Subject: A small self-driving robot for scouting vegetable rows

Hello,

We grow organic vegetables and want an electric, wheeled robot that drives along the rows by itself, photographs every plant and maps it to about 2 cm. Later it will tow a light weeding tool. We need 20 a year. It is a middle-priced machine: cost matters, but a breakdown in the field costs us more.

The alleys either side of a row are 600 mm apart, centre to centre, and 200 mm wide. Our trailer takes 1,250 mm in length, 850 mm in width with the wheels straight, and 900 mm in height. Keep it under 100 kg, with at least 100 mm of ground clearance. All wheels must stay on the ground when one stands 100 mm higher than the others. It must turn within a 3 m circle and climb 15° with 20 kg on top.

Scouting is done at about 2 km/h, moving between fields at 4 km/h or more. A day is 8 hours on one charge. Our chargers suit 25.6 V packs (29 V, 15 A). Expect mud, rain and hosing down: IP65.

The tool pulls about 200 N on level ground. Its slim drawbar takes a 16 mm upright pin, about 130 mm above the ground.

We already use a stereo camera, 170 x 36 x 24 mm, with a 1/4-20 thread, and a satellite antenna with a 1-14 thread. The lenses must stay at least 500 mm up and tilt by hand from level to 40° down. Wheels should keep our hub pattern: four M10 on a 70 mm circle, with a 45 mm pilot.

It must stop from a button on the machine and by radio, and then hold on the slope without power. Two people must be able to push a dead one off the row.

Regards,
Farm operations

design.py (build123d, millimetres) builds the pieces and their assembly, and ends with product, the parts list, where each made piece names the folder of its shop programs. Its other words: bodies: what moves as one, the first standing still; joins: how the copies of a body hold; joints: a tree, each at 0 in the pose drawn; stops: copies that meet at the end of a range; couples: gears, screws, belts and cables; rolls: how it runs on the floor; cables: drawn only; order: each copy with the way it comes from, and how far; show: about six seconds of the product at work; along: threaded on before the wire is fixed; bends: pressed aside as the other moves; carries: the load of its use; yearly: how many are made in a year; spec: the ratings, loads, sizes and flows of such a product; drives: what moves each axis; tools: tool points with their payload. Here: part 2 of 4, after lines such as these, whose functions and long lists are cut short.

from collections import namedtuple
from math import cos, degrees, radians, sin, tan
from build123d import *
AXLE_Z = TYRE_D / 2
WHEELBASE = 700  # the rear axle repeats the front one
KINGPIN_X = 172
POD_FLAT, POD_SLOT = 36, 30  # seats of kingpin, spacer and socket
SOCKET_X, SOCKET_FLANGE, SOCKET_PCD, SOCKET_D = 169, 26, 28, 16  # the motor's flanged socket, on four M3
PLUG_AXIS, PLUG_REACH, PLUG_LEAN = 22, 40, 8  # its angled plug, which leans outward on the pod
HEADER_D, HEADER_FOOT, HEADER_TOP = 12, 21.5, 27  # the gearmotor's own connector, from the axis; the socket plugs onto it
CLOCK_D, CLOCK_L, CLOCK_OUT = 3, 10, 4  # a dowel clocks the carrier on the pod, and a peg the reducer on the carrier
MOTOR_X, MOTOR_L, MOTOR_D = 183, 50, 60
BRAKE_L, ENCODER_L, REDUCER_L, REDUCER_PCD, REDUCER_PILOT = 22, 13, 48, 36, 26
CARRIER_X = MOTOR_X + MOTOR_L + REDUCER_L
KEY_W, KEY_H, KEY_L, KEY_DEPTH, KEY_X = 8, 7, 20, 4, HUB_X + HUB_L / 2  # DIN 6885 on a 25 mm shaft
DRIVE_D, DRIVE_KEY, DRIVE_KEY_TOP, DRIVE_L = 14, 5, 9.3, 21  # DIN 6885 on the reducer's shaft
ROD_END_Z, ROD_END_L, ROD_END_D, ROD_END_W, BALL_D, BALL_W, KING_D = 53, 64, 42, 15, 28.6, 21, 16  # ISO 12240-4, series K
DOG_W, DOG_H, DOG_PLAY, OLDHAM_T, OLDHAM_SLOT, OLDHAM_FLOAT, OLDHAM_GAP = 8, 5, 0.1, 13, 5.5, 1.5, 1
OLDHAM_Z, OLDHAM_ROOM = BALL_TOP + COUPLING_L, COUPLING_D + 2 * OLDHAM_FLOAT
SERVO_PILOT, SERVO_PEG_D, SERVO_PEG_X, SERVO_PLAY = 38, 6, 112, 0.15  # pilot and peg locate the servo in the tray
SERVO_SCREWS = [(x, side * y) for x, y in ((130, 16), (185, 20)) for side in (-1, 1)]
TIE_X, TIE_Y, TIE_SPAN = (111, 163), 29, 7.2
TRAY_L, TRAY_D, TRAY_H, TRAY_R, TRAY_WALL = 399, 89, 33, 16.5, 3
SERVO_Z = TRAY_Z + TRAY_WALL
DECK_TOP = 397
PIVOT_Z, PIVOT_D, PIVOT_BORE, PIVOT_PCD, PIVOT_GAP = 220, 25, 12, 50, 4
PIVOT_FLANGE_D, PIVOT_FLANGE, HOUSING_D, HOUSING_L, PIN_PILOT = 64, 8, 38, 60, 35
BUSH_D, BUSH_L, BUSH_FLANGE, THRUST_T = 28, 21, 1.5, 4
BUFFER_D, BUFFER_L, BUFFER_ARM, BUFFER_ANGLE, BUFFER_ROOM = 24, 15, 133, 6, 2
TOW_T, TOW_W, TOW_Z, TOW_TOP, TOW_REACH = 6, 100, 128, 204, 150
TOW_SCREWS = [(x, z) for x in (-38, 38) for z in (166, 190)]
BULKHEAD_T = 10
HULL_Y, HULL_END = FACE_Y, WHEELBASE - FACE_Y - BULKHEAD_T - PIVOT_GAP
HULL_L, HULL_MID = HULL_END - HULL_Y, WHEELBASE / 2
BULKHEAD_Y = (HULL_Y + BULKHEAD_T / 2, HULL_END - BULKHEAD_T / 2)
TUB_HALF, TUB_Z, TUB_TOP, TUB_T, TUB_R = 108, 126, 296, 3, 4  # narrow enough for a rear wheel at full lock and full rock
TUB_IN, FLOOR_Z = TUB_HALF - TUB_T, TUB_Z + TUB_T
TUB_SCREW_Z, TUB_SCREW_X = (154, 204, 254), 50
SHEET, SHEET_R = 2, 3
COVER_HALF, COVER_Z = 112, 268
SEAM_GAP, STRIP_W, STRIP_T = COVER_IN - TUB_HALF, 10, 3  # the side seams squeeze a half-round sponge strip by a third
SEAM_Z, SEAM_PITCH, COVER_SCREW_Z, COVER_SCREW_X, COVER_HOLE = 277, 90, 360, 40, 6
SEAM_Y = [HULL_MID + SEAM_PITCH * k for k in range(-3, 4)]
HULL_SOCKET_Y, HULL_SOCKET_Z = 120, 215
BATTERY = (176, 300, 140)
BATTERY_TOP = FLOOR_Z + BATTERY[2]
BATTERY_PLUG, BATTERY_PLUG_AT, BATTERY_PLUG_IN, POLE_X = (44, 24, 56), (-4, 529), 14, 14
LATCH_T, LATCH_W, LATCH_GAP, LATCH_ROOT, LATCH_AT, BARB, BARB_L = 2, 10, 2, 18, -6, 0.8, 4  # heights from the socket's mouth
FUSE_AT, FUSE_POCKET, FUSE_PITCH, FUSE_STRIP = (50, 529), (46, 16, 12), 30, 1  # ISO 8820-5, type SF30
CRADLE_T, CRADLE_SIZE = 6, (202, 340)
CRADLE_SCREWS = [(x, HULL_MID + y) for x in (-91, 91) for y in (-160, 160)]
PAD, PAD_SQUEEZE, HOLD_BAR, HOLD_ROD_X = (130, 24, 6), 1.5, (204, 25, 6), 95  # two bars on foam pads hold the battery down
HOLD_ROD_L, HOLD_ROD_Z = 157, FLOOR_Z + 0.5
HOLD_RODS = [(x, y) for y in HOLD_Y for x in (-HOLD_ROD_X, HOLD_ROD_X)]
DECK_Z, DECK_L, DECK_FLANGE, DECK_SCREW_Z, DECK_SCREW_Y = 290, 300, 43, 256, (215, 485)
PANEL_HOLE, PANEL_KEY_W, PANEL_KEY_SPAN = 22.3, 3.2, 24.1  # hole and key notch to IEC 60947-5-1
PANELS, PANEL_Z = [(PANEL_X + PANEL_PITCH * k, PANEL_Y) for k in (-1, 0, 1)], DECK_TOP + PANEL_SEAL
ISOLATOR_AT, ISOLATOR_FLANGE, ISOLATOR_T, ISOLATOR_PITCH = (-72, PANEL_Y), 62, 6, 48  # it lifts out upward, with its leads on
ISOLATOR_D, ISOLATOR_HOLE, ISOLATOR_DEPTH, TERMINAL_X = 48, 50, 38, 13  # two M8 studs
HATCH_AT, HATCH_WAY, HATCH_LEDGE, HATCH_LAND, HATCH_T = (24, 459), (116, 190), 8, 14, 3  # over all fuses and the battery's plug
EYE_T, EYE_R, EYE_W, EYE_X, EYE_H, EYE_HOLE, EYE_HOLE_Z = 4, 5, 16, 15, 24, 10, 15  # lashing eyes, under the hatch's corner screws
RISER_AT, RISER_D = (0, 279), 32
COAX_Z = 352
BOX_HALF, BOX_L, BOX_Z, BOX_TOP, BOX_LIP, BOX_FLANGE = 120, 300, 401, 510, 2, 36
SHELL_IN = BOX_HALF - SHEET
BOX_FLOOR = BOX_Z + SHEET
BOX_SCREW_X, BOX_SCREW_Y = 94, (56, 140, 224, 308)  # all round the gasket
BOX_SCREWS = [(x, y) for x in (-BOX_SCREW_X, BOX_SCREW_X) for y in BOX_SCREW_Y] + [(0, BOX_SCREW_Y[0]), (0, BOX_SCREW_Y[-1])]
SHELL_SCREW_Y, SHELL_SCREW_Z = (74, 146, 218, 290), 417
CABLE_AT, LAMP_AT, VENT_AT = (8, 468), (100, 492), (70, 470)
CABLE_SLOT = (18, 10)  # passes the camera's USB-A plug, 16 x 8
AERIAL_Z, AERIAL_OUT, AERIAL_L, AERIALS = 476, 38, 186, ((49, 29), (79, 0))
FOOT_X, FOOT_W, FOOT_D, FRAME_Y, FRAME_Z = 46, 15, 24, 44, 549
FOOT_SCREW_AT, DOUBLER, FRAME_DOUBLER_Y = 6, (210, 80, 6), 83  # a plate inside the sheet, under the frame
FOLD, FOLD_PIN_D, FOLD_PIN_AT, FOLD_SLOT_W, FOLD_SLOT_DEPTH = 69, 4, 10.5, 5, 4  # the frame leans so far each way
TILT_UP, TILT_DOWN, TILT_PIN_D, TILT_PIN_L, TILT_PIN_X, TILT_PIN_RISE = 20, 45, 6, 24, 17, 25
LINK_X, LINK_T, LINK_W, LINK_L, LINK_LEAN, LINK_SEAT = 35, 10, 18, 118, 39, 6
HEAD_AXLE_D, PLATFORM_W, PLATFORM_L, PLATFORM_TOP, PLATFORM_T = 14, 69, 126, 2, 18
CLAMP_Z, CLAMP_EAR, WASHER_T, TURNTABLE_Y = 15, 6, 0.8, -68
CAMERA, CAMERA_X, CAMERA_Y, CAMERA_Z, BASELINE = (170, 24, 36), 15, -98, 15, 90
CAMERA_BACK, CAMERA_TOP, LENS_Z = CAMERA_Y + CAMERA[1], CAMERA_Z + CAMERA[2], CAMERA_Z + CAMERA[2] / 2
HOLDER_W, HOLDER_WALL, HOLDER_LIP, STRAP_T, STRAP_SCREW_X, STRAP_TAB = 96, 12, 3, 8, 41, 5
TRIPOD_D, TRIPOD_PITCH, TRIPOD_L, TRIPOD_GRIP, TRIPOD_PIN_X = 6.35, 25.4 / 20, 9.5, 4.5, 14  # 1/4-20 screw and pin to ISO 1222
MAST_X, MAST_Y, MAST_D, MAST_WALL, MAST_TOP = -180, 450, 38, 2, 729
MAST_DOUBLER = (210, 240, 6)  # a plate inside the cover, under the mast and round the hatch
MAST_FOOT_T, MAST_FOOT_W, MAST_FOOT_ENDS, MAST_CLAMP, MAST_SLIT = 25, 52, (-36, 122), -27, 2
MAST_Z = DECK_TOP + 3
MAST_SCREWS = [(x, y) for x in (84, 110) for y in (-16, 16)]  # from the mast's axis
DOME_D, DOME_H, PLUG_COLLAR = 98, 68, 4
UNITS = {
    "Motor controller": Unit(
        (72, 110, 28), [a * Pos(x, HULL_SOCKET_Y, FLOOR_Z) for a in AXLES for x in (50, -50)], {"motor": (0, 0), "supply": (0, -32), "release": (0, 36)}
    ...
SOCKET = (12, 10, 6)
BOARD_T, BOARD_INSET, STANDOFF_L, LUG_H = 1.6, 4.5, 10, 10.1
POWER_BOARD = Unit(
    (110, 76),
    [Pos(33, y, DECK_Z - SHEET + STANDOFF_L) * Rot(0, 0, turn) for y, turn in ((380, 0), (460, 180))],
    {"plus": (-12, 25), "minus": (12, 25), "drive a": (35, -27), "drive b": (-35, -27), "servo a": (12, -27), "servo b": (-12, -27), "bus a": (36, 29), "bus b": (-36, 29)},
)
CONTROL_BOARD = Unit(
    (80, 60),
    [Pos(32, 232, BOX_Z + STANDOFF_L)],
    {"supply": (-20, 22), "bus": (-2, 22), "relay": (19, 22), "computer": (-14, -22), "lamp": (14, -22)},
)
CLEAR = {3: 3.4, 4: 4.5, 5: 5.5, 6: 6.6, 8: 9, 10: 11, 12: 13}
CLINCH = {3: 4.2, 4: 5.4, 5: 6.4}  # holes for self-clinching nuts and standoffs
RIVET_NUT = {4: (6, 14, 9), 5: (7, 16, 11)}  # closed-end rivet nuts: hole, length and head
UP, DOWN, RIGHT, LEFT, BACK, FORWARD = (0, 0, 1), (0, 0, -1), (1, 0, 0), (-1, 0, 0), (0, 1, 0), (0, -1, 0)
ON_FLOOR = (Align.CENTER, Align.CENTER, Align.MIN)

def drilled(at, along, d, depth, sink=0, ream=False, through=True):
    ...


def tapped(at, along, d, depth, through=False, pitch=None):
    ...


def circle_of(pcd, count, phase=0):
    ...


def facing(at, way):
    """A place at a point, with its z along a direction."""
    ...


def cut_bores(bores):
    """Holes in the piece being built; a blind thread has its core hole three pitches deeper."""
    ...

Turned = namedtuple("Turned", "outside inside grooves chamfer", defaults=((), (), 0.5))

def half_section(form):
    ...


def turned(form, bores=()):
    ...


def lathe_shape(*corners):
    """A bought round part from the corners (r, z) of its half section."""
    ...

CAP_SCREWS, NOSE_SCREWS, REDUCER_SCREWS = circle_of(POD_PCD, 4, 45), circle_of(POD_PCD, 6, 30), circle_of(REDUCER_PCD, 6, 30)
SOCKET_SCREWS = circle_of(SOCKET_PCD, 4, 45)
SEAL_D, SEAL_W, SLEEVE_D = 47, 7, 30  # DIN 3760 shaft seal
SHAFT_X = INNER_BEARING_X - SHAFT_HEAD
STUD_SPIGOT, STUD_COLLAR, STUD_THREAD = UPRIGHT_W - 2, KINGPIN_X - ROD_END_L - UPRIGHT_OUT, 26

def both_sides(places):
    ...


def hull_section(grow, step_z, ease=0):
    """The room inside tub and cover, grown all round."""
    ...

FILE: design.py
PIVOT_HOUSING = Turned([(HOUSING_D, BULKHEAD_T), (PIVOT_FLANGE_D, PIVOT_FLANGE), (HOUSING_D, HOUSING_L - BULKHEAD_T - PIVOT_FLANGE)], [(BUSH_D, HOUSING_L)], chamfer=0.8)
PIVOT_HOUSING_BORES = [drilled((x, y, BULKHEAD_T), UP, CLEAR[6], PIVOT_FLANGE) for x, y in circle_of(PIVOT_PCD, 4, 45)]


def make_pivot_housing():
    return turned(PIVOT_HOUSING, PIVOT_HOUSING_BORES)


THRUST_WASHER = Turned([(36, THRUST_T)], [(20.2, THRUST_T)], chamfer=0.3)


def make_thrust_washer():
    return turned(THRUST_WASHER)


TOW_R = 8


def make_tow_bracket():
    """Its upright leg lies on y = 0, and the tongue, for a 16 mm drawbar pin, points to -y."""
    with BuildPart() as bracket:
        extrude(channel(TOW_REACH, TOW_Z, TOW_TOP, TOW_T, TOW_R, Plane.YZ.shift_origin((0, -TOW_REACH, 0))), amount=TOW_W / 2, both=True)
        with BuildSketch(Plane.XY.offset(TOW_Z)) as plan:
            half = [(22, -TOW_REACH), (TOW_W / 2, -50), (TOW_W / 2, 0)]
            Polygon(*half, *[(-x, y) for x, y in half[::-1]], align=None)
            fillet(plan.vertices().group_by(Axis.Y)[0], 18)
            with Locations((0, 26 - TOW_REACH)):
                Circle(8.5, mode=Mode.SUBTRACT)
        extrude(amount=TOW_TOP - TOW_Z, mode=Mode.INTERSECT)
        cut_bores([drilled((x, 0, z), FORWARD, CLEAR[8], TOW_T) for x, z in TOW_SCREWS])
        cut_bores([drilled((0, 0, PIVOT_Z), FORWARD, PIVOT_FLANGE_D + 4, TOW_T)])  # passes the pivot housing's flange
    return bracket.part


# ---------------------------------------------------------------- hull; sheet pieces are drawn where they stand
def channel(half, web_z, edge_z, t, r, plane=Plane.XZ):
    """The section of a sheet with two flanges: half its outer width, the heights of the web's outside and of the edges."""
    way = 1 if edge_z > web_z else -1
    with BuildSketch(plane) as section:
        with Locations((0, web_z + way * 300)):
            RectangleRounded(2 * half, 600, r + t)
            RectangleRounded(2 * (half - t), 600 - 2 * t, r, mode=Mode.SUBTRACT)
        with Locations((0, (web_z + edge_z) / 2)):
            Rectangle(4 * half, abs(edge_z - web_z), mode=Mode.INTERSECT)
    return section.sketch


def punch(places, d, z):
    """Holes of one size in a level sheet whose underside is at z."""
    with Locations(*[(x, y, z - 0.5) for x, y in places]):
        Cylinder(d / 2, 4, align=ON_FLOOR, mode=Mode.SUBTRACT)


def punch_sides(places, d, half, sides=(1, -1)):
    """Holes of one size, at (y, z), in upright flanges."""
    with Locations(*[facing((side * (half + 0.5), y, z), (-side, 0, 0)) for side in sides for y, z in places]):
        Cylinder(d / 2, 4, align=ON_FLOOR, mode=Mode.SUBTRACT)


def unit_feet(name):
    x, y, _ = UNITS[name].size
    return [(x / 2 - 7, y / 2 - 7), (7 - x / 2, 7 - y / 2)] + [(x / 2 - 7, 7 - y / 2), (7 - x / 2, y / 2 - 7)] * (y > 100)


def board_holes(board):
    x, y = board.size
    return [(i * (x / 2 - BOARD_INSET), j * (y / 2 - BOARD_INSET)) for i in (1, -1) for j in (1, -1)]


def on_plan(places, points):
    return [tuple((place * Pos(*point)).position)[:2] for place in places for point in points]


def unit_screws(names):
    return [at for name in names for at in on_plan(UNITS[name].places, unit_feet(name))]


FLOOR_UNITS = ["Motor controller"]
DECK_UNITS = ["Contactor", "Converter fuse", "Minus bar", "Converter", "Safety relay", "Inertial unit"]
BOX_UNITS = ["Computer", "RTK receiver", "Radio", "Stop receiver"]
TUB_FLOOR_SCREWS = [(x, y) for y in BULKHEAD_Y for x in (-TUB_SCREW_X, TUB_SCREW_X)]
TUB_SIDE_SCREWS = [(y, z) for y in BULKHEAD_Y for z in TUB_SCREW_Z]
DECK_SCREWS, SEAM_SCREWS = [(y, DECK_SCREW_Z) for y in DECK_SCREW_Y], [(y, SEAM_Z) for y in SEAM_Y]
COVER_SCREWS, SHELL_SCREWS = [(y, COVER_SCREW_Z) for y in BULKHEAD_Y], [(y, SHELL_SCREW_Z) for y in SHELL_SCREW_Y]
COVER_TOP_SCREWS = [(x, BULKHEAD_Y[1]) for x in (-COVER_SCREW_X, COVER_SCREW_X)]  # at the front the box stiffens the cover
HULL_SOCKETS = [(y, HULL_SOCKET_Z) for y in (HULL_SOCKET_Y, WHEELBASE - HULL_SOCKET_Y)]
HATCH_WINDOW = [size + 2 * HATCH_LEDGE for size in HATCH_WAY]
HATCH_SCREWS = [
    (HATCH_AT[0] + i * (HATCH_WINDOW[0] + HATCH_LAND) / 2, HATCH_AT[1] + j * (HATCH_WINDOW[1] + HATCH_LAND) / 2) for i in (-1, 0, 1) for j in (-1, 0, 1) if i or j
]
LASHING_SCREWS = [(x, y) for x, y in HATCH_SCREWS if x != HATCH_AT[0] and y != HATCH_AT[1]]  # at the hatch's corners
HATCH_EDGE_SCREWS = [at for at in HATCH_SCREWS if at not in LASHING_SCREWS]
ISOLATOR_HOLES = [(i * ISOLATOR_PITCH / 2, j * ISOLATOR_PITCH / 2) for i in (-1, 1) for j in (-1, 1)]
ISOLATOR_SCREWS = on_plan([Pos(*ISOLATOR_AT)], ISOLATOR_HOLES)
COVER_NUTS = BOX_SCREWS + ISOLATOR_SCREWS
MAST_FOOT_SCREWS = [(MAST_X + x, MAST_Y + y) for x, y in MAST_SCREWS]
FOOT_SCREWS = both_sides([(FOOT_X + FOOT_W / 2, FRAME_Y + FOOT_SCREW_AT)])
POWER_STANDOFFS, CONTROL_STANDOFFS = (on_plan(board.places, board_holes(board)) for board in (POWER_BOARD, CONTROL_BOARD))


def make_tub():
    with BuildPart() as tub:
        extrude(channel(TUB_HALF, TUB_Z, TUB_TOP, TUB_T, TUB_R, Plane.XZ.offset(-HULL_Y)), amount=HULL_L, dir=BACK)
        punch(TUB_FLOOR_SCREWS + CRADLE_SCREWS, CLEAR[5], TUB_Z)
        punch(unit_screws(FLOOR_UNITS), CLEAR[4], TUB_Z)
        punch_sides(TUB_SIDE_SCREWS + DECK_SCREWS, CLEAR[5], TUB_HALF)
        punch_sides(SEAM_SCREWS, RIVET_NUT[5][0], TUB_HALF)
        punch_sides(HULL_SOCKETS, SOCKET_D + 0.3, TUB_HALF)
    return tub.part


def hatch_outline(grow):
    """The hatch's clear way, grown all round."""
    with BuildSketch() as outline:
        with Locations(HATCH_AT):
            RectangleRounded(HATCH_WAY[0] + 2 * grow, HATCH_WAY[1] + 2 * grow, 6)
    return outline.sketch


def keyed_hole(d):
    """Of a panel device, with the notch that keeps it from turning."""
    with BuildSketch() as hole:
        Circle(d / 2)
        Rectangle(PANEL_KEY_W, PANEL_KEY_SPAN - PANEL_HOLE / 2, align=(Align.CENTER, Align.MIN))
    return hole.sketch


def make_hull_cover():
    under = DECK_TOP - SHEET
    with BuildPart() as cover:
        extrude(channel(COVER_HALF, DECK_TOP, COVER_Z, SHEET, SHEET_R, Plane.XZ.offset(-HULL_Y)), amount=HULL_L, dir=BACK)
        punch(COVER_NUTS, CLINCH[5], under)
        punch(MAST_FOOT_SCREWS + HATCH_SCREWS, CLEAR[5], under)
        punch(COVER_TOP_SCREWS, COVER_HOLE, under)
        punch([ISOLATOR_AT], ISOLATOR_HOLE, under)
        for x, y in PANELS:
            extrude(Pos(x, y, under) * keyed_hole(PANEL_HOLE), amount=SHEET, dir=UP, mode=Mode.SUBTRACT)
        punch([RISER_AT], RISER_D, under)
        extrude(Pos(0, 0, under) * hatch_outline(HATCH_LEDGE), amount=SHEET, mode=Mode.SUBTRACT)
        punch_sides(SEAM_SCREWS + COVER_SCREWS, COVER_HOLE, COVER_HALF)
        punch_sides([(MAST_Y, COAX_Z)], 12.3, COVER_HALF, [-1])
    return cover.part


def make_hatch():
    """Seats on the cover, metal to metal."""
    with BuildPart() as lid:
        with BuildSketch():
            add(hatch_outline(HATCH_LEDGE + HATCH_LAND))
            with Locations(*HATCH_SCREWS):
                Circle(CLEAR[5] / 2, mode=Mode.SUBTRACT)
        extrude(amount=HATCH_T)
    return lid.part


def make_lashing_eye():
    """Folded; its base lies under a corner screw of the hatch, and its lug stands toward +x."""
    with BuildPart() as eye:
        with BuildSketch(Plane.XZ) as side:
            Polygon((-EYE_W / 2, 0), (EYE_X, 0), (EYE_X, EYE_H), (EYE_X - EYE_T, EYE_H), (EYE_X - EYE_T, EYE_T), (-EYE_W / 2, EYE_T), align=None)
            fillet(side.vertices().sort_by_distance((EYE_X - EYE_T, EYE_T))[0], EYE_R)
            fillet(side.vertices().sort_by_distance((EYE_X, 0))[0], EYE_R + EYE_T)
        extrude(amount=EYE_W / 2, both=True)
        fillet(eye.edges().filter_by(Axis.X).group_by(Axis.Z)[-1], 5)
        cut_bores([drilled((0, 0, EYE_T), DOWN, CLEAR[5], EYE_T), drilled((EYE_X, 0, EYE_HOLE_Z), LEFT, EYE_HOLE, EYE_T)])
    return eye.part


def make_hatch_gasket():
    """Drawn free; sponge, stuck on the doubler's ledge in the cover's window, where the hatch squeezes it by a third."""
    with BuildPart() as gasket:
        with BuildSketch():
            add(hatch_outline(HATCH_LEDGE - 1))
            add(hatch_outline(0), mode=Mode.SUBTRACT)
        extrude(amount=STRIP_T)
    return gasket.part


GASKET_SQUEEZE, GASKET_W, LIMITER_D, BONDED_T = 1, 18, 8, 1  # the box's gasket, its spacers and the sealing washers
BOX_GASKET_T = BOX_Z - DECK_TOP + 2 * GASKET_SQUEEZE
SEAL_T, SEAL_LAND, SEAL_SQUEEZE = 6, 4, 1.5  # edge seals of closed-cell EPDM sponge


def make_bulkhead_seal():
    """Drawn free; glued behind a bulkhead, its edge presses on tub and cover, and its step on the side strips."""
    with BuildPart() as seal:
        with BuildSketch():
            add(hull_section(SEAL_SQUEEZE, TUB_TOP - SEAL_SQUEEZE))
            add(hull_section(-SEAL_LAND, TUB_TOP + SEAL_LAND, ease=SEAL_LAND), mode=Mode.SUBTRACT)
        extrude(amount=SEAL_T)
    return seal.part


def make_deck():
    under = DECK_Z - SHEET
    with BuildPart() as deck:
        extrude(channel(TUB_IN, DECK_Z, DECK_Z - DECK_FLANGE, SHEET, SHEET_R, Plane.XZ.offset(-HULL_MID)), amount=DECK_L / 2, both=True)
        with Locations(*[(x, y, DECK_Z) for x in (TUB_IN, -TUB_IN) for y in SEAM_Y]):
            Box(2 * RIVET_NUT[5][1], 14, 4 * DECK_FLANGE, mode=Mode.SUBTRACT)  # passes the tub's rivet nuts
        punch(unit_screws(DECK_UNITS), CLEAR[4], under)
        punch(POWER_STANDOFFS, CLINCH[3], under)
        punch_sides(DECK_SCREWS, CLINCH[5], TUB_IN)
    return deck.part


MAST_DOUBLER_BORES = [tapped((x, y, MAST_DOUBLER[2]), DOWN, 5, MAST_DOUBLER[2], through=True) for x, y in MAST_FOOT_SCREWS + HATCH_SCREWS]


def mast_doubler_outline():
    with BuildSketch() as outline:
        with Locations((0, HATCH_AT[1])):
            RectangleRounded(*MAST_DOUBLER[:2], 3)
        add(hatch_outline(0), mode=Mode.SUBTRACT)
    return outline.sketch


def make_mast_doubler():
    with BuildPart() as plate:
        extrude(mast_doubler_outline(), amount=MAST_DOUBLER[2])
        cut_bores(MAST_DOUBLER_BORES)
    return plate.part


def drilled_plate(size, holes, d):
    with BuildPart() as plate:
        with BuildSketch():
            RectangleRounded(*size[:2], 3)
            with Locations(*holes):
                Circle(d / 2, mode=Mode.SUBTRACT)
        extrude(amount=size[2])
    return plate.part


def make_frame_doubler():
    return drilled_plate(DOUBLER, [(x, y - FRAME_DOUBLER_Y) for x, y in FOOT_SCREWS], CLEAR[5])


def make_battery_bar():
    return drilled_plate(HOLD_BAR, both_sides([(HOLD_ROD_X, 0)]), 6)


CRADLE_BORES = [tapped((x, y - HULL_MID, CRADLE_T), DOWN, 5, CRADLE_T, through=True) for x, y in CRADLE_SCREWS + HOLD_RODS]


def cradle_outline():
    with BuildSketch() as outline:
        RectangleRounded(*CRADLE_SIZE, 8)
        RectangleRounded(BATTERY[0] + 1, BATTERY[1] + 1, 5, mode=Mode.SUBTRACT)
    return outline.sketch


def make_battery_cradle():
    with BuildPart() as frame:
        extrude(cradle_outline(), amount=CRADLE_T)
        cut_bores(CRADLE_BORES)
    return frame.part


def make_battery_pad():
    """Drawn free; stuck under a bar, which squeezes it by a quarter."""
    with BuildPart() as pad:
        with BuildSketch():
            RectangleRounded(PAD[0], PAD[1], 3)
        extrude(amount=PAD[2])
    return pad.part


# ---------------------------------------------------------------- green box
BOX_MID = HULL_Y + BOX_L / 2
BOX_IN, FLANGE_HALF = SHELL_IN - 0.2, SHELL_IN - SEAM_GAP
BOX_FRONT, BOX_REAR = HULL_Y + BOX_LIP, HULL_Y + BOX_L - BOX_LIP
BOX_RELIEF = SHEET_R + SHEET + 2  # each bend ends so far from the corner
FLANGE_L = BOX_REAR - BOX_FRONT - 2 * BOX_RELIEF


def make_box_base():
    """Floor with front and rear walls, and two low flanges for the shell's screws."""
    wall_top = BOX_TOP - SHEET - 0.2
    with BuildPart() as base:
        extrude(channel(BOX_L / 2 - BOX_LIP, BOX_Z, BOX_Z + BOX_RELIEF, SHEET, SHEET_R, Plane.YZ.shift_origin((0, BOX_MID, 0))), amount=FLANGE_HALF - BOX_RELIEF, both=True)
        extrude(channel(FLANGE_HALF, BOX_Z, BOX_Z + BOX_FLANGE, SHEET, SHEET_R, Plane.XZ.offset(-BOX_MID)), amount=FLANGE_L / 2, both=True)
        for y in (BOX_FRONT, BOX_REAR - SHEET):
            with BuildSketch(Plane.XZ.offset(-y)) as wall:
                with Locations((0, BOX_Z + BOX_RELIEF)):
                    Rectangle(2 * BOX_IN, wall_top - BOX_Z - BOX_RELIEF, align=(Align.CENTER, Align.MIN))
                fillet(wall.vertices().group_by(Axis.Y)[-1], SHEET_R + 0.5)
            extrude(amount=-SHEET)
        with BuildSketch(Plane.XZ.offset(-BOX_FRONT)):
            with Locations(CABLE_AT):
                RectangleRounded(*CABLE_SLOT, 3)
        extrude(amount=-SHEET, mode=Mode.SUBTRACT)
        punch(BOX_SCREWS, CLEAR[5], BOX_Z)
        punch(unit_screws(BOX_UNITS), CLEAR[4], BOX_Z)
        punch(CONTROL_STANDOFFS, CLINCH[3], BOX_Z)
        punch([RISER_AT], RISER_D - 4, BOX_Z)
        punch_sides(SHELL_SCREWS, RIVET_NUT[4][0], FLANGE_HALF)
        cut_bores([drilled((x, y, z), BACK, d, SHEET) for (x, z), y, d in ((LAMP_AT, BOX_FRONT, 3.2), (VENT_AT, BOX_REAR - SHEET, 12.3))])
    return base.part


def make_box_shell():
    with BuildPart() as shell:
        extrude(channel(BOX_HALF, BOX_TOP, BOX_FLOOR, SHEET, SHEET_R, Plane.XZ.offset(-HULL_Y)), amount=BOX_L, dir=BACK)
        punch(FOOT_SCREWS, CLEAR[5], BOX_TOP - SHEET)
        punch_sides(SHELL_SCREWS, CLEAR[4], BOX_HALF)
        punch_sides([(y, AERIAL_Z) for y, _ in AERIALS], 10.3, BOX_HALF, [1])
    return shell.part


def make_wall_seal():
    """Drawn free; glued behind each wall of the box, its edge presses on the shell.

    Its feet plug the bend reliefs, where the cut ends of floor and flange and the side strips bite 1 mm into it.
    """
    side, top, foot = SHELL_IN + SEAL_SQUEEZE, BOX_TOP - SHEET + SEAL_SQUEEZE, FLANGE_HALF - BOX_RELIEF - 1
    half = [(foot, BOX_FLOOR), (foot, BOX_Z - 1), (side, BOX_Z - 1), (side, top)]
    sill, lintel = BOX_Z + BOX_RELIEF + SEAL_LAND, BOX_TOP - SHEET - SEAL_LAND
    with BuildPart() as seal:
        with BuildSketch() as outline:
            Polygon(*half, *[(-x, z) for x, z in half[::-1]], align=None)
            fillet(outline.vertices().group_by(Axis.Y)[-1], SHEET_R + SEAL_SQUEEZE)
            with Locations((0, (sill + lintel) / 2)):
                RectangleRounded(2 * (SHELL_IN - SEAL_LAND), lintel - sill, SHEET_R, mode=Mode.SUBTRACT)
        extrude(amount=SEAL_T)
    return seal.part


def make_box_gasket():
    """Drawn free; closed-cell EPDM sponge, squeezed by a third down to the spacers, which takes about 80 N a screw."""
    across, along = 2 * BOX_SCREW_X, BOX_SCREW_Y[-1] - BOX_SCREW_Y[0]
    with BuildPart() as gasket:
        with BuildSketch():
            with Locations((0, BOX_MID)):
                RectangleRounded(across + GASKET_W, along + GASKET_W, GASKET_W / 2)
                RectangleRounded(across - GASKET_W, along - GASKET_W, 4, mode=Mode.SUBTRACT)
            with Locations(*BOX_SCREWS):
                Circle(LIMITER_D / 2, mode=Mode.SUBTRACT)
        extrude(amount=BOX_GASKET_T)
    return gasket.part


# ---------------------------------------------------------------- camera frame and head
FOOT_H = FRAME_Z - BOX_TOP
FOOT_BORES = [tapped((0, 0, FOOT_W), DOWN, 6, FOOT_W, through=True)]
FOOT_BASE_BORES = [tapped((x, -FOOT_H, FOOT_W / 2), BACK, 5, 11) for x in (-FOOT_SCREW_AT, FOOT_SCREW_AT)]  # the rear one is used, left or right
FOOT_SIDE_BORES = [tapped((FOOT_D / 2, -13, FOOT_W / 2), LEFT, 3, 6)]  # a spare thread for a cable clip


def foot_outline():
    with BuildSketch() as outline:
        Circle(FOOT_D / 2)
        Rectangle(FOOT_D, FOOT_H, align=(Align.CENTER, Align.MAX))
    return outline.sketch


def fold_slot():
    """Its round ends stop the link's pin."""
    sweep_angle = FOLD - degrees((FOLD_SLOT_W - FOLD_PIN_D) / 2 / FOLD_PIN_AT)
    with BuildSketch() as slot:
        with BuildLine(mode=Mode.PRIVATE) as track:
            CenterArc((0, 0), FOLD_PIN_AT, 90 - sweep_angle, 2 * sweep_angle)
        SlotArc(track.edges()[0], FOLD_SLOT_W)
    return slot.sketch


def make_frame_foot():
    """The hinge is z; the link lies at z = 0."""
    with BuildPart() as foot:
        extrude(foot_outline(), amount=FOOT_W)
        extrude(fold_slot(), amount=FOLD_SLOT_DEPTH, dir=UP, mode=Mode.SUBTRACT)
        cut_bores(FOOT_BORES + FOOT_BASE_BORES + FOOT_SIDE_BORES)
    return foot.part


LINK_BORE, LINK_COUNTERBORE = 6.1, 13
LINK_BORES = [drilled((FOLD_PIN_AT, 0, LINK_T), DOWN, FOLD_PIN_D, LINK_T)]


def link_outline():
    with BuildSketch() as outline:
        with Locations((LINK_L / 2, 0)):
            SlotCenterToCenter(LINK_L, LINK_W)
    return outline.sketch


def make_frame_link():
    """The two screw heads lie in opposite faces; the hinge's faces are left bare of powder."""
    with BuildPart() as link:
        extrude(link_outline(), amount=LINK_T)
        with Locations(facing((0, 0, 0), DOWN), facing((LINK_L, 0, LINK_T), UP)):
            CounterBoreHole(LINK_BORE / 2, LINK_COUNTERBORE / 2, LINK_SEAT)
        cut_bores(LINK_BORES)
    return link.part


HEAD_AXLE = Turned([(HEAD_AXLE_D, 2 * LINK_X)])
HEAD_AXLE_BORES = [tapped((0, 0, 0), UP, 6, 10), tapped((0, 0, 2 * LINK_X), DOWN, 6, 10)]
TILT_PIN_BORES = [drilled((HEAD_AXLE_D / 2, 0, LINK_X + TILT_PIN_X), LEFT, TILT_PIN_D, HEAD_AXLE_D)]


def make_head_axle():
    return turned(HEAD_AXLE, HEAD_AXLE_BORES + TILT_PIN_BORES)


HOLDER_PEGS = [(x, TURNTABLE_Y - 12) for x in (-18, 18)]


def fan(*angles):
    """Points far out from the head axle, so many degrees above the tilt pin."""
    return [(40 * cos(radians(TILT_PIN_RISE + a)), 40 * sin(radians(TILT_PIN_RISE + a))) for a in angles]


def make_head_platform():
    """An open frame round a disc, with a slit clamp on the head axle."""
    under = PLATFORM_TOP - PLATFORM_T
    with BuildPart() as platform:
        with BuildSketch(Plane.YZ) as side:
            Polygon((0, PLATFORM_TOP), (-PLATFORM_L, PLATFORM_TOP), (-PLATFORM_L, under), (-14, under), (0, -10), align=None)
            fillet(side.vertices().sort_by_distance((-PLATFORM_L, under))[0], 12)
            Circle(11)
            with Locations((-68, under + PLATFORM_T / 2)):
                SlotOverall(104, 8, mode=Mode.SUBTRACT)
        extrude(amount=PLATFORM_W / 2, both=True)
        with BuildSketch(Plane.XY.offset(under)):
            with Locations((0, -74)):
                RectangleRounded(PLATFORM_W - 16, 84, 4)
        extrude(amount=PLATFORM_T, mode=Mode.SUBTRACT)
        with Locations((0, TURNTABLE_Y, PLATFORM_TOP - 9)):
            Cylinder(PLATFORM_W / 2 - 2, 9, align=ON_FLOOR)
        Box(18, 2 * CLAMP_EAR, CLAMP_Z + 6, align=ON_FLOOR)  # clamp
        with BuildSketch(Plane.YZ.offset(TILT_PIN_X)):  # boss round the tilt pin
            Circle(19)
            Polygon((0, 0), *fan(-TILT_DOWN - 30, 0, TILT_UP + 30), align=None, mode=Mode.INTERSECT)
        extrude(amount=9, both=True)
        Box(PLATFORM_W, 1.5, CLAMP_Z + 6, align=ON_FLOOR, mode=Mode.SUBTRACT)
        with BuildSketch(Plane.YZ.offset(TILT_PIN_X)):  # its window ends the tilt
            Polygon((0, 0), *fan(-TILT_DOWN, TILT_UP), align=None)
            offset(amount=TILT_PIN_D / 2)
        extrude(amount=TILT_PIN_D / 2 + 0.5, both=True, mode=Mode.SUBTRACT)
        cut_bores([drilled((-PLATFORM_W / 2, 0, 0), RIGHT, HEAD_AXLE_D + 0.05, PLATFORM_W), drilled((0, -CLAMP_EAR, CLAMP_Z), BACK, CLEAR[4], 2 * CLAMP_EAR)])
        cut_bores([drilled((0, TURNTABLE_Y, under), UP, CLEAR[5], PLATFORM_T)] + [drilled((x, y, PLATFORM_TOP), DOWN, 5.6, 4) for x, y in HOLDER_PEGS])
    return platform.part


STRAP_SCREWS = [(x, CAMERA_BACK + 4) for x in (-STRAP_SCREW_X, STRAP_SCREW_X)]
STRAP_NUT_Z, STRAP_RECESS, STRAP_GAP, STRAP_HEEL, LIP_Y = CAMERA_Z - 2, 2, 1, 3, CAMERA_Y - 0.3
TRIPOD_Y = CAMERA_Y + CAMERA[1] / 2


def make_camera_cradle():
    front, back = CAMERA_Y - 3, CAMERA_BACK + HOLDER_WALL
    with BuildPart() as cradle:
        with BuildSketch(Plane.YZ) as side:
            Polygon(
                (front, PLATFORM_TOP), (back, PLATFORM_TOP), (back, CAMERA_TOP - STRAP_GAP),
                (CAMERA_BACK, CAMERA_TOP - STRAP_GAP), (CAMERA_BACK, CAMERA_Z), (LIP_Y, CAMERA_Z), (LIP_Y, CAMERA_Z + HOLDER_LIP), (front, CAMERA_Z + HOLDER_LIP), align=None,
            )
            fillet(side.vertices().group_by(Axis.Y)[0], 2.5)
        extrude(amount=HOLDER_W / 2, both=True)
        with Locations(*[facing((0, y, PLATFORM_TOP + 7.5), RIGHT) for y in (CAMERA_BACK - 16, CAMERA_BACK - 4)]):
            Cylinder(4.8, HOLDER_W + 8)
        with Locations(*[(x, y, PLATFORM_TOP - 3) for x, y in HOLDER_PEGS]):
            Cylinder(2.5, 3, align=ON_FLOOR)
        with Locations((TRIPOD_PIN_X, TRIPOD_Y, CAMERA_Z)):
            Cone(2.35, 2.1, 3.5, align=ON_FLOOR)
        with Locations(facing((0, TRIPOD_Y, PLATFORM_TOP), DOWN)):
            CounterBoreHole(3.4, 6, CAMERA_Z - TRIPOD_GRIP - PLATFORM_TOP)
        cut_bores([drilled((0, TURNTABLE_Y, PLATFORM_TOP), UP, 6, 11)] + [drilled((x, y, PLATFORM_TOP), UP, CLEAR[4], CAMERA_TOP) for x, y in STRAP_SCREWS])
        for x, y in STRAP_SCREWS:
            extrude(Pos(x, y, STRAP_NUT_Z) * hexagon(7.4), amount=-STRAP_NUT_Z, mode=Mode.SUBTRACT)
    return cradle.part


def make_camera_strap():
    """The screws pull between its heel, which stands on the cradle's wall, and the camera."""
    front, back, top = CAMERA_Y - 3, CAMERA_BACK + HOLDER_WALL, CAMERA_TOP + STRAP_T
    with BuildPart() as strap:
        with BuildSketch(Plane.YZ) as side:
            Polygon(
                (front, CAMERA_TOP - HOLDER_LIP), (LIP_Y, CAMERA_TOP - HOLDER_LIP), (LIP_Y, CAMERA_TOP), (back - STRAP_HEEL, CAMERA_TOP),
                (back - STRAP_HEEL, CAMERA_TOP - STRAP_GAP), (back, CAMERA_TOP - STRAP_GAP), (back, top), (front, top), align=None,
            )
            fillet(side.vertices().sort_by_distance((front, top))[0], 4)
        extrude(amount=HOLDER_W / 2, both=True)
        with BuildSketch(Plane.YZ.offset(-HOLDER_W / 2)):  # thumb tab
            with Locations((front + STRAP_TAB / 2, top - 1)):
                SlotOverall(2 * STRAP_TAB, STRAP_TAB, rotation=90)
        extrude(amount=STRAP_TAB + 1)
        with Locations(*[(x, y, top) for x, y in STRAP_SCREWS]):
            CounterBoreHole(CLEAR[4] / 2, 3.8, STRAP_RECESS)
    return strap.part


# ---------------------------------------------------------------- mast
MAST_L = MAST_TOP - MAST_Z


def make_mast():
    with BuildPart() as tube:
        with BuildSketch():
            Circle(MAST_D / 2)
            Circle(MAST_D / 2 - MAST_WALL, mode=Mode.SUBTRACT)
        extrude(amount=MAST_L)
    return tube.part


PLUG_SPIGOT, STUD_D, STUD_PITCH, STUD_L = 25, 25.4, 25.4 / 14, 18  # 1-14 UNS antenna mount, hollow for the coax and its plug
TNC_D, TNC_PITCH, TNC_BODY, TNC_L, TNC_GRIP, TNC_OUT = 11.1, 25.4 / 28, 15, 28, 8, 15  # TNC plugs and sockets, 7/16-28 UNEF
MAST_PLUG = Turned(
    [(MAST_D - 2 * MAST_WALL - 0.2, PLUG_SPIGOT), (MAST_D, PLUG_COLLAR), (STUD_D, STUD_L)],
    [(TNC_BODY + 2, PLUG_SPIGOT + PLUG_COLLAR + STUD_L)],
    [(22.6, PLUG_SPIGOT + PLUG_COLLAR, 4)],
    1,
)


def make_mast_plug():
    return turned(MAST_PLUG)


MAST_FOOT_BORES = [drilled((x, y, MAST_FOOT_T), DOWN, CLEAR[5], MAST_FOOT_T) for x, y in MAST_SCREWS]
MAST_JAW, MAST_LEDGE, MAST_BORE = (MAST_FOOT_W - MAST_SLIT) / 2, 30, MAST_D + 0.06
MAST_CLAMP_BORES = [
    drilled((MAST_CLAMP, -MAST_FOOT_W / 2, MAST_FOOT_T / 2), BACK, CLEAR[6], MAST_JAW),
    tapped((MAST_CLAMP, MAST_FOOT_W / 2, MAST_FOOT_T / 2), FORWARD, 6, MAST_JAW, through=True),
]


def mast_foot_outline():
    with BuildSketch() as outline:
        with Locations((sum(MAST_FOOT_ENDS) / 2, 0)):
            RectangleRounded(MAST_FOOT_ENDS[1] - MAST_FOOT_ENDS[0], MAST_FOOT_W, 3)
    return outline.sketch


def make_mast_foot():
    with BuildPart() as foot:
        extrude(mast_foot_outline(), amount=MAST_FOOT_T)
        with Locations((0, 0, MAST_FOOT_T)):
            CounterBoreHole(MAST_LEDGE / 2, MAST_BORE / 2, DECK_TOP + MAST_FOOT_T - MAST_Z)
        Box(MAST_FOOT_W, MAST_SLIT, MAST_FOOT_T, align=(Align.MAX, Align.CENTER, Align.MIN), mode=Mode.SUBTRACT)
        cut_bores(MAST_FOOT_BORES + MAST_CLAMP_BORES)
    return foot.part


# ---------------------------------------------------------------- boards
BOARD_R, BOARD_HOLE = 3, 3.2
PEG_D, PEG_AT = 3, (8, -3.2)  # locating pegs of a Mega-Fit header, from its middle

def bare_board(board, pegs=()):
    with BuildPart() as laminate:
        with BuildSketch():
            RectangleRounded(*board.size, BOARD_R)
            with Locations(*board_holes(board)):
                Circle(BOARD_HOLE / 2, mode=Mode.SUBTRACT)
        extrude(amount=BOARD_T)
        cut_bores([drilled((x, y, 0), UP, PEG_D, BOARD_T) for x, y in pegs])
    return laminate.part


def make_power_board():
    headers = [POWER_BOARD.sockets[name] for name in ("drive a", "drive b")]
    return bare_board(POWER_BOARD, [(x + side * PEG_AT[0], y + PEG_AT[1]) for x, y in headers for side in (1, -1)])


def make_control_board():
    return bare_board(CONTROL_BOARD)


# ---------------------------------------------------------------- standard parts
# Each screw without a nylon nut has a locking patch, which also seals a thread that passes a wall
FASTENERS = {
    "Cap screw": "ISO7380 M4x12", "Nose screw": "ISO7380 M4x20", "Reducer screw": "ISO4762 M5x16", "Hub bolt": "ISO4017 M10x25",
    "Wheel bolt": "ISO4017 M10x20", "Ring screw": "ISO7380 M5x12", "Disc screw": "ISO7380 M5x16", "Kingpin screw": "ISO10642 M4x10",
    "Kingpin bolt": "ISO4762 M12x40", "Rod end screw": "ISO7380 M12x20", "Coupling screw": "ISO7380 M4x8", "Servo screw": "ISO4762 M5x16",
    "Plate screw": "ISO4762 M6x20", "Upright screw": "ISO10642 M8x25", "Bar screw": "ISO4762 M8x30", "Fender screw": "ISO7380 M4x10",
    "Pivot screw": "ISO4762 M6x16", "Tow screw": "ISO4762 M8x16", "Tub screw": "ISO7380 M5x12", "Cradle screw": "ISO7380 M5x10",
    "Deck screw": "ISO7380 M5x10", "Seam screw": "ISO7380 M5x12", "Cover screw": "ISO7380 M5x10", "Unit screw": "ISO7380 M4x8",
    "Board screw": "ISO7380 M3x8", "Box screw": "ISO7380 M5x12", "Shell screw": "ISO7380 M4x10", "Foot screw": "ISO4762 M5x16",
    "Link screw": "ISO4762 M6x12", "Clamp screw": "ISO4762 M4x20", "Holder screw": "ISO7380 M5x16", "Strap screw": "ISO4762 M4x50",
    "Mast screw": "ISO4762 M5x35", "Mast clamp screw": "ISO4762 M6x45", "Controller screw": "ISO7380 M4x10", "Buffer screw": "ISO4762 M10x25",
    "Hatch screw": "ISO7380 M5x12", "Hinge screw": "ISO4762 M6x20", "Socket screw": "ISO7380 M3x8", "Rock stop screw": "ISO4762 M12x20",
    "Isolator screw": "ISO7380 M5x12", "Fuse screw": "ISO4762 M5x8", "Lashing screw": "ISO7380 M5x16",
}
HEADS = {
    "ISO4762": {3: (5.5, 3), 4: (7, 4), 5: (8.5, 5), 6: (10, 6), 8: (13, 8), 10: (16, 10), 12: (18, 12)},
    "ISO7380": {3: (5.7, 1.65), 4: (7.6, 2.2), 5: (9.5, 2.75), 6: (10.5, 3.3), 8: (14, 4.4), 12: (21, 6.6)},
    "ISO10642": {4: (8.96, 2.48), 8: (17.92, 4.96)},
    "ISO4017": {10: (16, 6.4)},
}


def hexagon(across_flats):
    with BuildSketch() as outline:
        RegularPolygon(across_flats / 2, 6, major_radius=False)
    return outline.sketch


def make_screw(name):
    standard, size = name.split()
    d, length = map(int, size[1:].split("x"))
    head, high = HEADS[standard][d]
    r, tip = d / 2, [(0, -length), (d / 2 - 0.4, -length), (d / 2, 0.4 - length)]
    corners, top = {
        "ISO4762": ([(r, 0), (head / 2, 0), (head / 2, 0.9 * high), (0.45 * head, high), (0, high)], high),
        "ISO7380": ([(r, 0), (head / 2, 0), (head / 2, 0.15 * high), (0.4 * head, 0.62 * high), (0.24 * head, high), (0, high)], high),
        "ISO10642": ([(r, -high), (head / 2, 0), (0, 0)], 0),
        "ISO4017": ([(r, 0), (0, 0)], 0),
    }[standard]
    with BuildPart() as screw:
        add(lathe_shape(*tip, *corners))
        if standard == "ISO4017":
            extrude(hexagon(head), amount=high)
        else:
            extrude(Pos(0, 0, top) * hexagon(d * (0.8 if standard == "ISO4762" else 0.62)), amount=-0.55 * high, mode=Mode.SUBTRACT)
    return screw.part


def make_nut(d, across_flats, high):
    with BuildPart() as nut:
        extrude(hexagon(across_flats), amount=high)
        Hole(d / 2)
    return nut.part


def make_nylon_nut(d):
    flats, body, high = {4: (7, 3.2, 5), 5: (8, 4.7, 6.2)}[d]
    r = flats / 2 - 0.2
    with BuildPart() as nut:
        add(make_nut(d, flats, body))
        add(lathe_shape((d / 2, body), (r, body), (r, high - 0.7), (r - 0.5, high), (d / 2, high)))
    return nut.part


def make_clinch_nut():
    """M5."""
    return lathe_shape((2.5, -0.9), (CLINCH[5] / 2, -0.9), (CLINCH[5] / 2, 0), (4.35, 0), (4.35, 2), (2.5, 2))


def make_rivet_nut(d):
    """Its bevelled head leads the cover past, and then sets the seam's gap."""
    hole, length, head = RIVET_NUT[d]
    return lathe_shape(
        (0, -length), (hole / 2 - 0.8, -length), (hole / 2, 0.8 - length), (hole / 2, 0), (head / 2, 0), (head / 2, SEAM_GAP - 1), (head / 2 - 1.2, SEAM_GAP),
        (d / 2, SEAM_GAP), (d / 2, 3 - length), (0, 3 - length),
    )


def make_sponge_strip(length):
    """Drawn free, along x, stuck on z = 0; the cover's edge rides up its round back."""
    with BuildPart() as strip:
        with BuildSketch(Plane.YZ):
            with BuildLine():
                ThreePointArc((-STRIP_W / 2, 0), (0, STRIP_T), (STRIP_W / 2, 0))
                Line((STRIP_W / 2, 0), (-STRIP_W / 2, 0))
            make_face()
        extrude(amount=length / 2, both=True)
    return strip.part


def make_tripod_screw():
    r = TRIPOD_D / 2
    with BuildPart() as screw:
        add(lathe_shape((0, -TRIPOD_L), (r - 0.5, -TRIPOD_L), (r, 0.5 - TRIPOD_L), (r, 0), (5.5, 0), (5.5, 0.6), (4.4, 2.2), (2.7, 3.4), (0, 3.4)))
        extrude(Pos(0, 0, 3.4) * hexagon(4), amount=-2, mode=Mode.SUBTRACT)
    return screw.part


def make_dowel(d, length):
    return turned(Turned([(d, length)], chamfer=d / 10))


def make_battery_rod():
    """M5 studding, locked into the cradle."""
    return lathe_shape((0, -HOLD_ROD_L), (2, -HOLD_ROD_L), (2.5, 0.5 - HOLD_ROD_L), (2.5, 0), (0, 0))


def make_insert(d):
    return lathe_shape((d / 2, -8), (d / 2 + 0.5, -8), (d / 2 + 0.5, 0), (d / 2, 0))


def make_o_ring(bore, cord):
    with BuildPart() as seal:
        Torus((bore + cord) / 2, cord / 2)
    return seal.part


GLAND_H, LEAD_D, LEAD_LANE = 25, 4, 2.4


def make_twin_gland():
    """M16; its rubber insert grips two leads side by side."""
    with BuildPart() as gland:
        add(lathe_shape((0, -8), (8, -8), (8, 5.5), (10.6, 5.5), (10.6, GLAND_H - 6), (7.6, GLAND_H), (0, GLAND_H)))
        extrude(hexagon(19), amount=3.5)
        with Locations((LEAD_LANE, 0), (-LEAD_LANE, 0)):
            Hole(LEAD_D / 2)
    return gland.part


BARREL_D, BARREL_Z, BARREL_TOP, SOCKET_NUT = 18, 5, 13, 3


def socket_barrel():
    """Its key lies toward +x."""
    with BuildPart() as barrel:
        Cylinder(BARREL_D / 2, BARREL_TOP, align=ON_FLOOR)
        cut_bores([drilled((0, 0, BARREL_TOP), DOWN, 14, 6)])
        with Locations((6.5, 0, BARREL_TOP - 6)):
            Box(2, 2.5, 6, align=ON_FLOOR)
    return barrel.part


def make_motor_socket():
    """Its flange lies on the pod's flat, key toward the wheel; the floating sleeve behind it plugs onto the gearmotor's header."""
    mouth, floor, bore, sleeve = HEADER_FOOT + 0.5 - POD_FLAT, HEADER_TOP - POD_FLAT, HEADER_D / 2 + 0.05, SOCKET_D / 2 - 0.5
    with BuildPart() as shell:
        with BuildSketch():
            RectangleRounded(SOCKET_FLANGE, SOCKET_FLANGE, 3)
            with Locations(*SOCKET_SCREWS):
                Circle(CLEAR[3] / 2, mode=Mode.SUBTRACT)
        extrude(amount=SOCKET_NUT)
        add(socket_barrel())
        add(lathe_shape((0, floor), (bore, floor), (bore, mouth + 0.6), (bore + 0.6, mouth), (sleeve, mouth), (sleeve, 0), (0, 0)))
    return shell.part


def make_hull_socket():
    """On the end of a controller's lead; it is aimed, and then held by its locknut."""
    with BuildPart() as shell:
        extrude(hexagon(22), amount=SOCKET_NUT)
        add(socket_barrel())
        add(lathe_shape((0, -8), (SOCKET_D / 2, -8), (SOCKET_D / 2, 0), (0, 0)))
        cut_bores([drilled((0, 0, -8), UP, 12, 8 + SOCKET_NUT)])
    return shell.part


def make_motor_plug():
    """A coupling ring and an elbow, whose cable leaves toward +x."""
    with BuildPart() as plug:
        add(lathe_shape((BARREL_D / 2, BARREL_Z), (12, BARREL_Z), (12, BARREL_TOP + 1), (9.5, BARREL_TOP + 2), (9.5, PLUG_AXIS), (0, PLUG_AXIS), (0, BARREL_TOP), (BARREL_D / 2, BARREL_TOP)))
        with Locations(facing((0, 0, PLUG_AXIS), RIGHT)):
            add(lathe_shape((0, -10), (7, -10), (10, -7), (10, 16), (8, 20), (6.5, PLUG_REACH), (0, PLUG_REACH)))
        Cylinder(BARREL_D / 2, BARREL_TOP, align=ON_FLOOR, mode=Mode.SUBTRACT)
    return plug.part


def make_coax_plug():
    """Its mouth is z = 0."""
    r = TNC_BODY / 2
    return lathe_shape((TNC_D / 2, 0), (r, 0), (r, 14), (4.5, 16), (3.2, TNC_L), (0, TNC_L), (0, TNC_GRIP), (TNC_D / 2, TNC_GRIP))


COAX_TAIL = 14


def make_coax_socket():
    """On the end of the receiver's lead; the wall's outside is z = 0."""
    with BuildPart() as jack:
        extrude(hexagon(16), amount=3)
        add(lathe_shape((0, -COAX_TAIL), (3, -COAX_TAIL), (3, -10), (6, -10), (6, 0), (TNC_D / 2, 0), (TNC_D / 2, TNC_OUT), (0, TNC_OUT)))
    return jack.part


def make_key():
    with BuildPart() as key:
        with BuildSketch(Plane.YZ):
            SlotOverall(KEY_L, KEY_W, rotation=90)
        extrude(amount=KEY_H)
    return key.part


def make_shaft_seal():
    """Drawn with its lips on the sleeve."""
    lip, case = SLEEVE_D / 2, SEAL_D / 2
    return lathe_shape((lip, 1.5), (lip + 2.5, 0.5), (lip + 3, 5), (case - 2, 5), (case - 2, 0), (case, 0), (case, SEAL_W), (lip, SEAL_W), (lip + 1, 4.5))


def make_valve():
    return lathe_shape((1.5, -10), (4, -10), (4, 0), (5.8, 0), (5.8, 8), (3.85, 9), (3.85, 14), (4.8, 14), (4.8, 23), (0, 24), (0, 12), (1.5, 12))


def make_locknut():
    """GUK 20 x 1, with a nylon ring."""
    with BuildPart() as nut:
        add(lathe_shape((10, 0), (16, 0), (16, 6), (13.5, 7), (13.5, 9.6), (10, 9.6)))
        with PolarLocations(16, 4):
            Box(4, 4, 7, align=ON_FLOOR, mode=Mode.SUBTRACT)
    return nut.part


def make_bush():
    return lathe_shape((PIVOT_D / 2, 0), (17.5, 0), (17.5, BUSH_FLANGE), (BUSH_D / 2, BUSH_FLANGE), (BUSH_D / 2, BUSH_L), (PIVOT_D / 2, BUSH_L))


def make_buffer():
    return lathe_shape((7, 0.5), (BUFFER_D / 2, 1), (BUFFER_D / 2, BUFFER_L - 1), (7, BUFFER_L - 0.5))


def make_grommet(bore, hole, lip, wall=SHEET):
    """The wall stands on z = 0."""
    return lathe_shape((bore / 2, -2), (lip / 2 - 1, -2), (lip / 2, 0), (hole / 2, 0), (hole / 2, wall), (lip / 2, wall), (lip / 2 - 1, wall + 2), (bore / 2, wall + 2))


def make_camera_grommet():
    """Split along one side, to go round the cable."""
    with BuildPart() as grommet:
        for z, thick, lip in ((-2, 2, 1.5), (0, SHEET, 0), (SHEET, 2, 1.5)):
            with BuildSketch(Plane.XY.offset(z)):
                RectangleRounded(CABLE_SLOT[0] + 2 * lip, CABLE_SLOT[1] + 2 * lip, 3 + lip)
            extrude(amount=thick)
        chamfer(grommet.edges().group_by(Axis.Z)[0] + grommet.edges().group_by(Axis.Z)[-1], 1)
        Hole(3)
    return grommet.part


TIE_H = 14.5


def make_cable_tie():
    """Round the tray's floor and the servo's lead; its head and tail hang below."""
    with BuildPart() as tie:
        with BuildSketch(Plane.YZ):
            with Locations((0, TIE_H / 2 - 1.1)):
                RectangleRounded(TIE_SPAN + 1.1, TIE_H - 4.7, 1.6)
                RectangleRounded(TIE_SPAN - 1.1, TIE_H - 6.9, 0.5, mode=Mode.SUBTRACT)
            with Locations((-TIE_SPAN / 2, 0)):
                Rectangle(4, 4.4)
                Rectangle(1.1, 16, align=(Align.CENTER, Align.MAX))
        extrude(amount=1.8, both=True)
    return tie.part


# ---------------------------------------------------------------- bought units
ROTOR_SHAFT, BRAKE_D, ENCODER_D = 8, 40, 36


def make_motor_stator():
    return turned(Turned([(MOTOR_D, MOTOR_L)], [(ROTOR_SHAFT + 0.1, 7), (35, MOTOR_L - 14), (ROTOR_SHAFT + 0.1, 7)]))


def make_motor_rotor():
    """From the encoder's end: shaft, magnets, sun pinion. z = 0 is the motor's rear face."""
    r, tail = ROTOR_SHAFT / 2, 3 - BRAKE_L - ENCODER_L
    return lathe_shape((0, tail), (r, tail), (r, 7.2), (17, 7.2), (17, MOTOR_L - 7.2), (r, MOTOR_L - 7.2), (r, MOTOR_L + 14), (0, MOTOR_L + 14))


def make_brake():
    return turned(Turned([(BRAKE_D, BRAKE_L)], [(ROTOR_SHAFT + 0.1, BRAKE_L)]))


def make_encoder():
    return turned(Turned([(ENCODER_D, ENCODER_L)], [(0, 2), (ROTOR_SHAFT + 0.1, ENCODER_L - 2)]))


def make_motor_header():
    """One keyed connector for phases, Hall sensors, brake and encoder, on a saddle beside the brake. z = 0 is the motor's rear face."""
    at, half, tail = SOCKET_X - MOTOR_X, HEADER_D / 2 + 1, BRAKE_L + ENCODER_L / 2
    with BuildPart() as header:
        for top, length, corner in ((HEADER_FOOT, tail, 1), (HEADER_TOP, -at - SOCKET_D / 2, 4)):
            with BuildSketch():
                RectangleRounded(top, 2 * half, corner, align=(Align.MIN, Align.CENTER))
            extrude(amount=-length)
        with Locations(facing((0, 0, at), RIGHT)):
            add(turned(Turned([(HEADER_D, HEADER_TOP)])))
        cut_bores([drilled((0, 0, 0), DOWN, BRAKE_D, BRAKE_L), drilled((0, 0, 0), DOWN, ENCODER_D, tail)])
    return header.part


def make_reducer_case():
    form = Turned([(MOTOR_D, REDUCER_L), (REDUCER_PILOT - 0.03, 3)], [(ROTOR_SHAFT + 0.2, 3), (50, REDUCER_L - 16), (DRIVE_D + 0.1, 16)])
    with BuildPart() as case:
        revolve(half_section(form), Axis.Z)
        cut_bores([drilled((x, y, REDUCER_L), DOWN, 5, 11) for x, y in REDUCER_SCREWS])
        with Locations((REDUCER_PCD / 2, 0, REDUCER_L + CLOCK_OUT - CLOCK_L)):
            add(make_dowel(CLOCK_D, CLOCK_L))
    return case.part


def make_reducer_output():
    """Planet carrier with its keyed shaft; z = 0 is the reducer's rear face."""
    start, end = SHAFT_X - CARRIER_X + REDUCER_L, REDUCER_L - 13.2
    with BuildPart() as carrier:
        add(lathe_shape((4.1, 3.2), (24.5, 3.2), (24.5, end), (DRIVE_D / 2 - 0.01, end), (DRIVE_D / 2 - 0.01, start + DRIVE_L + 1), (0, start + DRIVE_L + 1), (0, 15), (4.1, 15)))
        with Locations((0, 0, start + 1)):
            Box(DRIVE_KEY_TOP - 0.3, DRIVE_KEY, DRIVE_L - 2, align=(Align.MIN, Align.CENTER, Align.MIN))
    return carrier.part


def make_rod_end():
    """The eye is z; the shank points to -x."""
    with BuildPart() as housing:
        Cylinder(ROD_END_D / 2, ROD_END_W)
        fillet(housing.edges().filter_by(GeomType.CIRCLE), 6.5)
        with BuildSketch(Plane.YZ.offset(-ROD_END_L)):
            RegularPolygon(11, 6, major_radius=False)
        extrude(amount=ROD_END_L - ROD_END_D / 2 + 3)
        Sphere(BALL_D / 2 + 0.05, mode=Mode.SUBTRACT)
        cut_bores([drilled((-ROD_END_L, 0, 0), RIGHT, KING_D, STUD_THREAD + 2)])
    return housing.part


def make_rod_end_ball():
    with BuildPart() as ball:
        Sphere(BALL_D / 2)
        Box(BALL_D + 2, BALL_D + 2, BALL_W, mode=Mode.INTERSECT)
        Hole(KING_D / 2)
    return ball.part


SERVO_GEARS, SERVO_SOCKET, SERVO_SHAFT = 44, 6, 28
SERVO_SHOULDER = AXLE_Z + OLDHAM_Z + OLDHAM_T + OLDHAM_GAP - SERVO_Z


def make_servo():
    """The output is z; a flat gear case, with motor and brake standing on its inner end."""
    with BuildPart() as case:
        with BuildSketch() as plan:
            with Locations((23, 0)):
                Rectangle(96, 48, align=(Align.MAX, Align.CENTER))
            fillet(plan.vertices().group_by(Axis.X)[-1], 11)
            fillet(plan.vertices().group_by(Axis.X)[0], 5)
        extrude(amount=SERVO_GEARS)
        with Locations((-50, 0, SERVO_GEARS)):
            Cylinder(21.5, 52, align=ON_FLOOR)
        chamfer(case.edges().sort_by(Axis.Z)[-1], 3)
        with Locations((SERVO_SOCKET, 0, SERVO_GEARS)):
            Box(*SOCKET, align=ON_FLOOR)
        for x, d in ((0, SERVO_PILOT), (SERVO_PEG_X - KINGPIN_X, SERVO_PEG_D)):
            with Locations((x, 0, -TRAY_WALL)):
                Cylinder((d - SERVO_PLAY) / 2, TRAY_WALL, align=ON_FLOOR)
        chamfer(case.edges().group_by(Axis.Z)[0], 0.5)
        cut_bores([drilled((x - KINGPIN_X, y, 0), UP, 5, 10) for x, y in SERVO_SCREWS])
        cut_bores([drilled((0, 0, -TRAY_WALL), UP, OLDHAM_ROOM, TRAY_WALL + SERVO_SHOULDER), drilled((0, 0, 0), UP, SERVO_SHAFT + 0.1, 12), drilled((0, 0, 12), UP, 36, 14)])
    return case.part


def make_servo_output():
    """Its tang lies along x."""
    with BuildPart() as output:
        with Locations((0, 0, SERVO_SHOULDER - OLDHAM_SLOT)):
            Box(SERVO_SHAFT - 1.5, DOG_W - DOG_PLAY, OLDHAM_SLOT, align=ON_FLOOR)
        chamfer(output.edges().group_by(Axis.Z)[0].filter_by(Axis.X), 1)
        add(lathe_shape((0, SERVO_SHOULDER), (SERVO_SHAFT / 2, SERVO_SHOULDER), (SERVO_SHAFT / 2, 12.1), (17.5, 12.1), (17.5, 25.9), (0, 25.9)))
    return output.part


def make_unit(name):
    unit = UNITS[name]
    with BuildPart() as case:
        Box(*unit.size, align=ON_FLOOR)
        fillet(case.edges().filter_by(Axis.Z), 3)
        with Locations(*[(x, y, unit.size[2]) for x, y in unit.sockets.values()]):
            Box(*SOCKET, align=ON_FLOOR)
        if name == "Computer":
            with Locations((-10, -6, unit.size[2])), GridLocations(7, 0, 10, 1):
                Box(2, 80, 8, align=ON_FLOOR)
        cut_bores([drilled((x, y, 0), UP, 4, 8) for x, y in unit_feet(name)])
    return case.part


def battery_plug_outline(play=0):
    """Its rib keys it."""
    with BuildSketch() as outline:
        RectangleRounded(BATTERY_PLUG[0] + 2 * play, BATTERY_PLUG[1] + 2 * play, 3 + play)
        with Locations((0, BATTERY_PLUG[1] / 2)):
            Rectangle(4 + 2 * play, 4 + 2 * play)
    return outline.sketch


LATCH_OUT = BATTERY_PLUG[0] / 2 + LATCH_GAP + LATCH_T
FUSE_Z, FUSE_HOLES = BATTERY_TOP - FUSE_POCKET[2], both_sides([(FUSE_PITCH / 2, 0)])
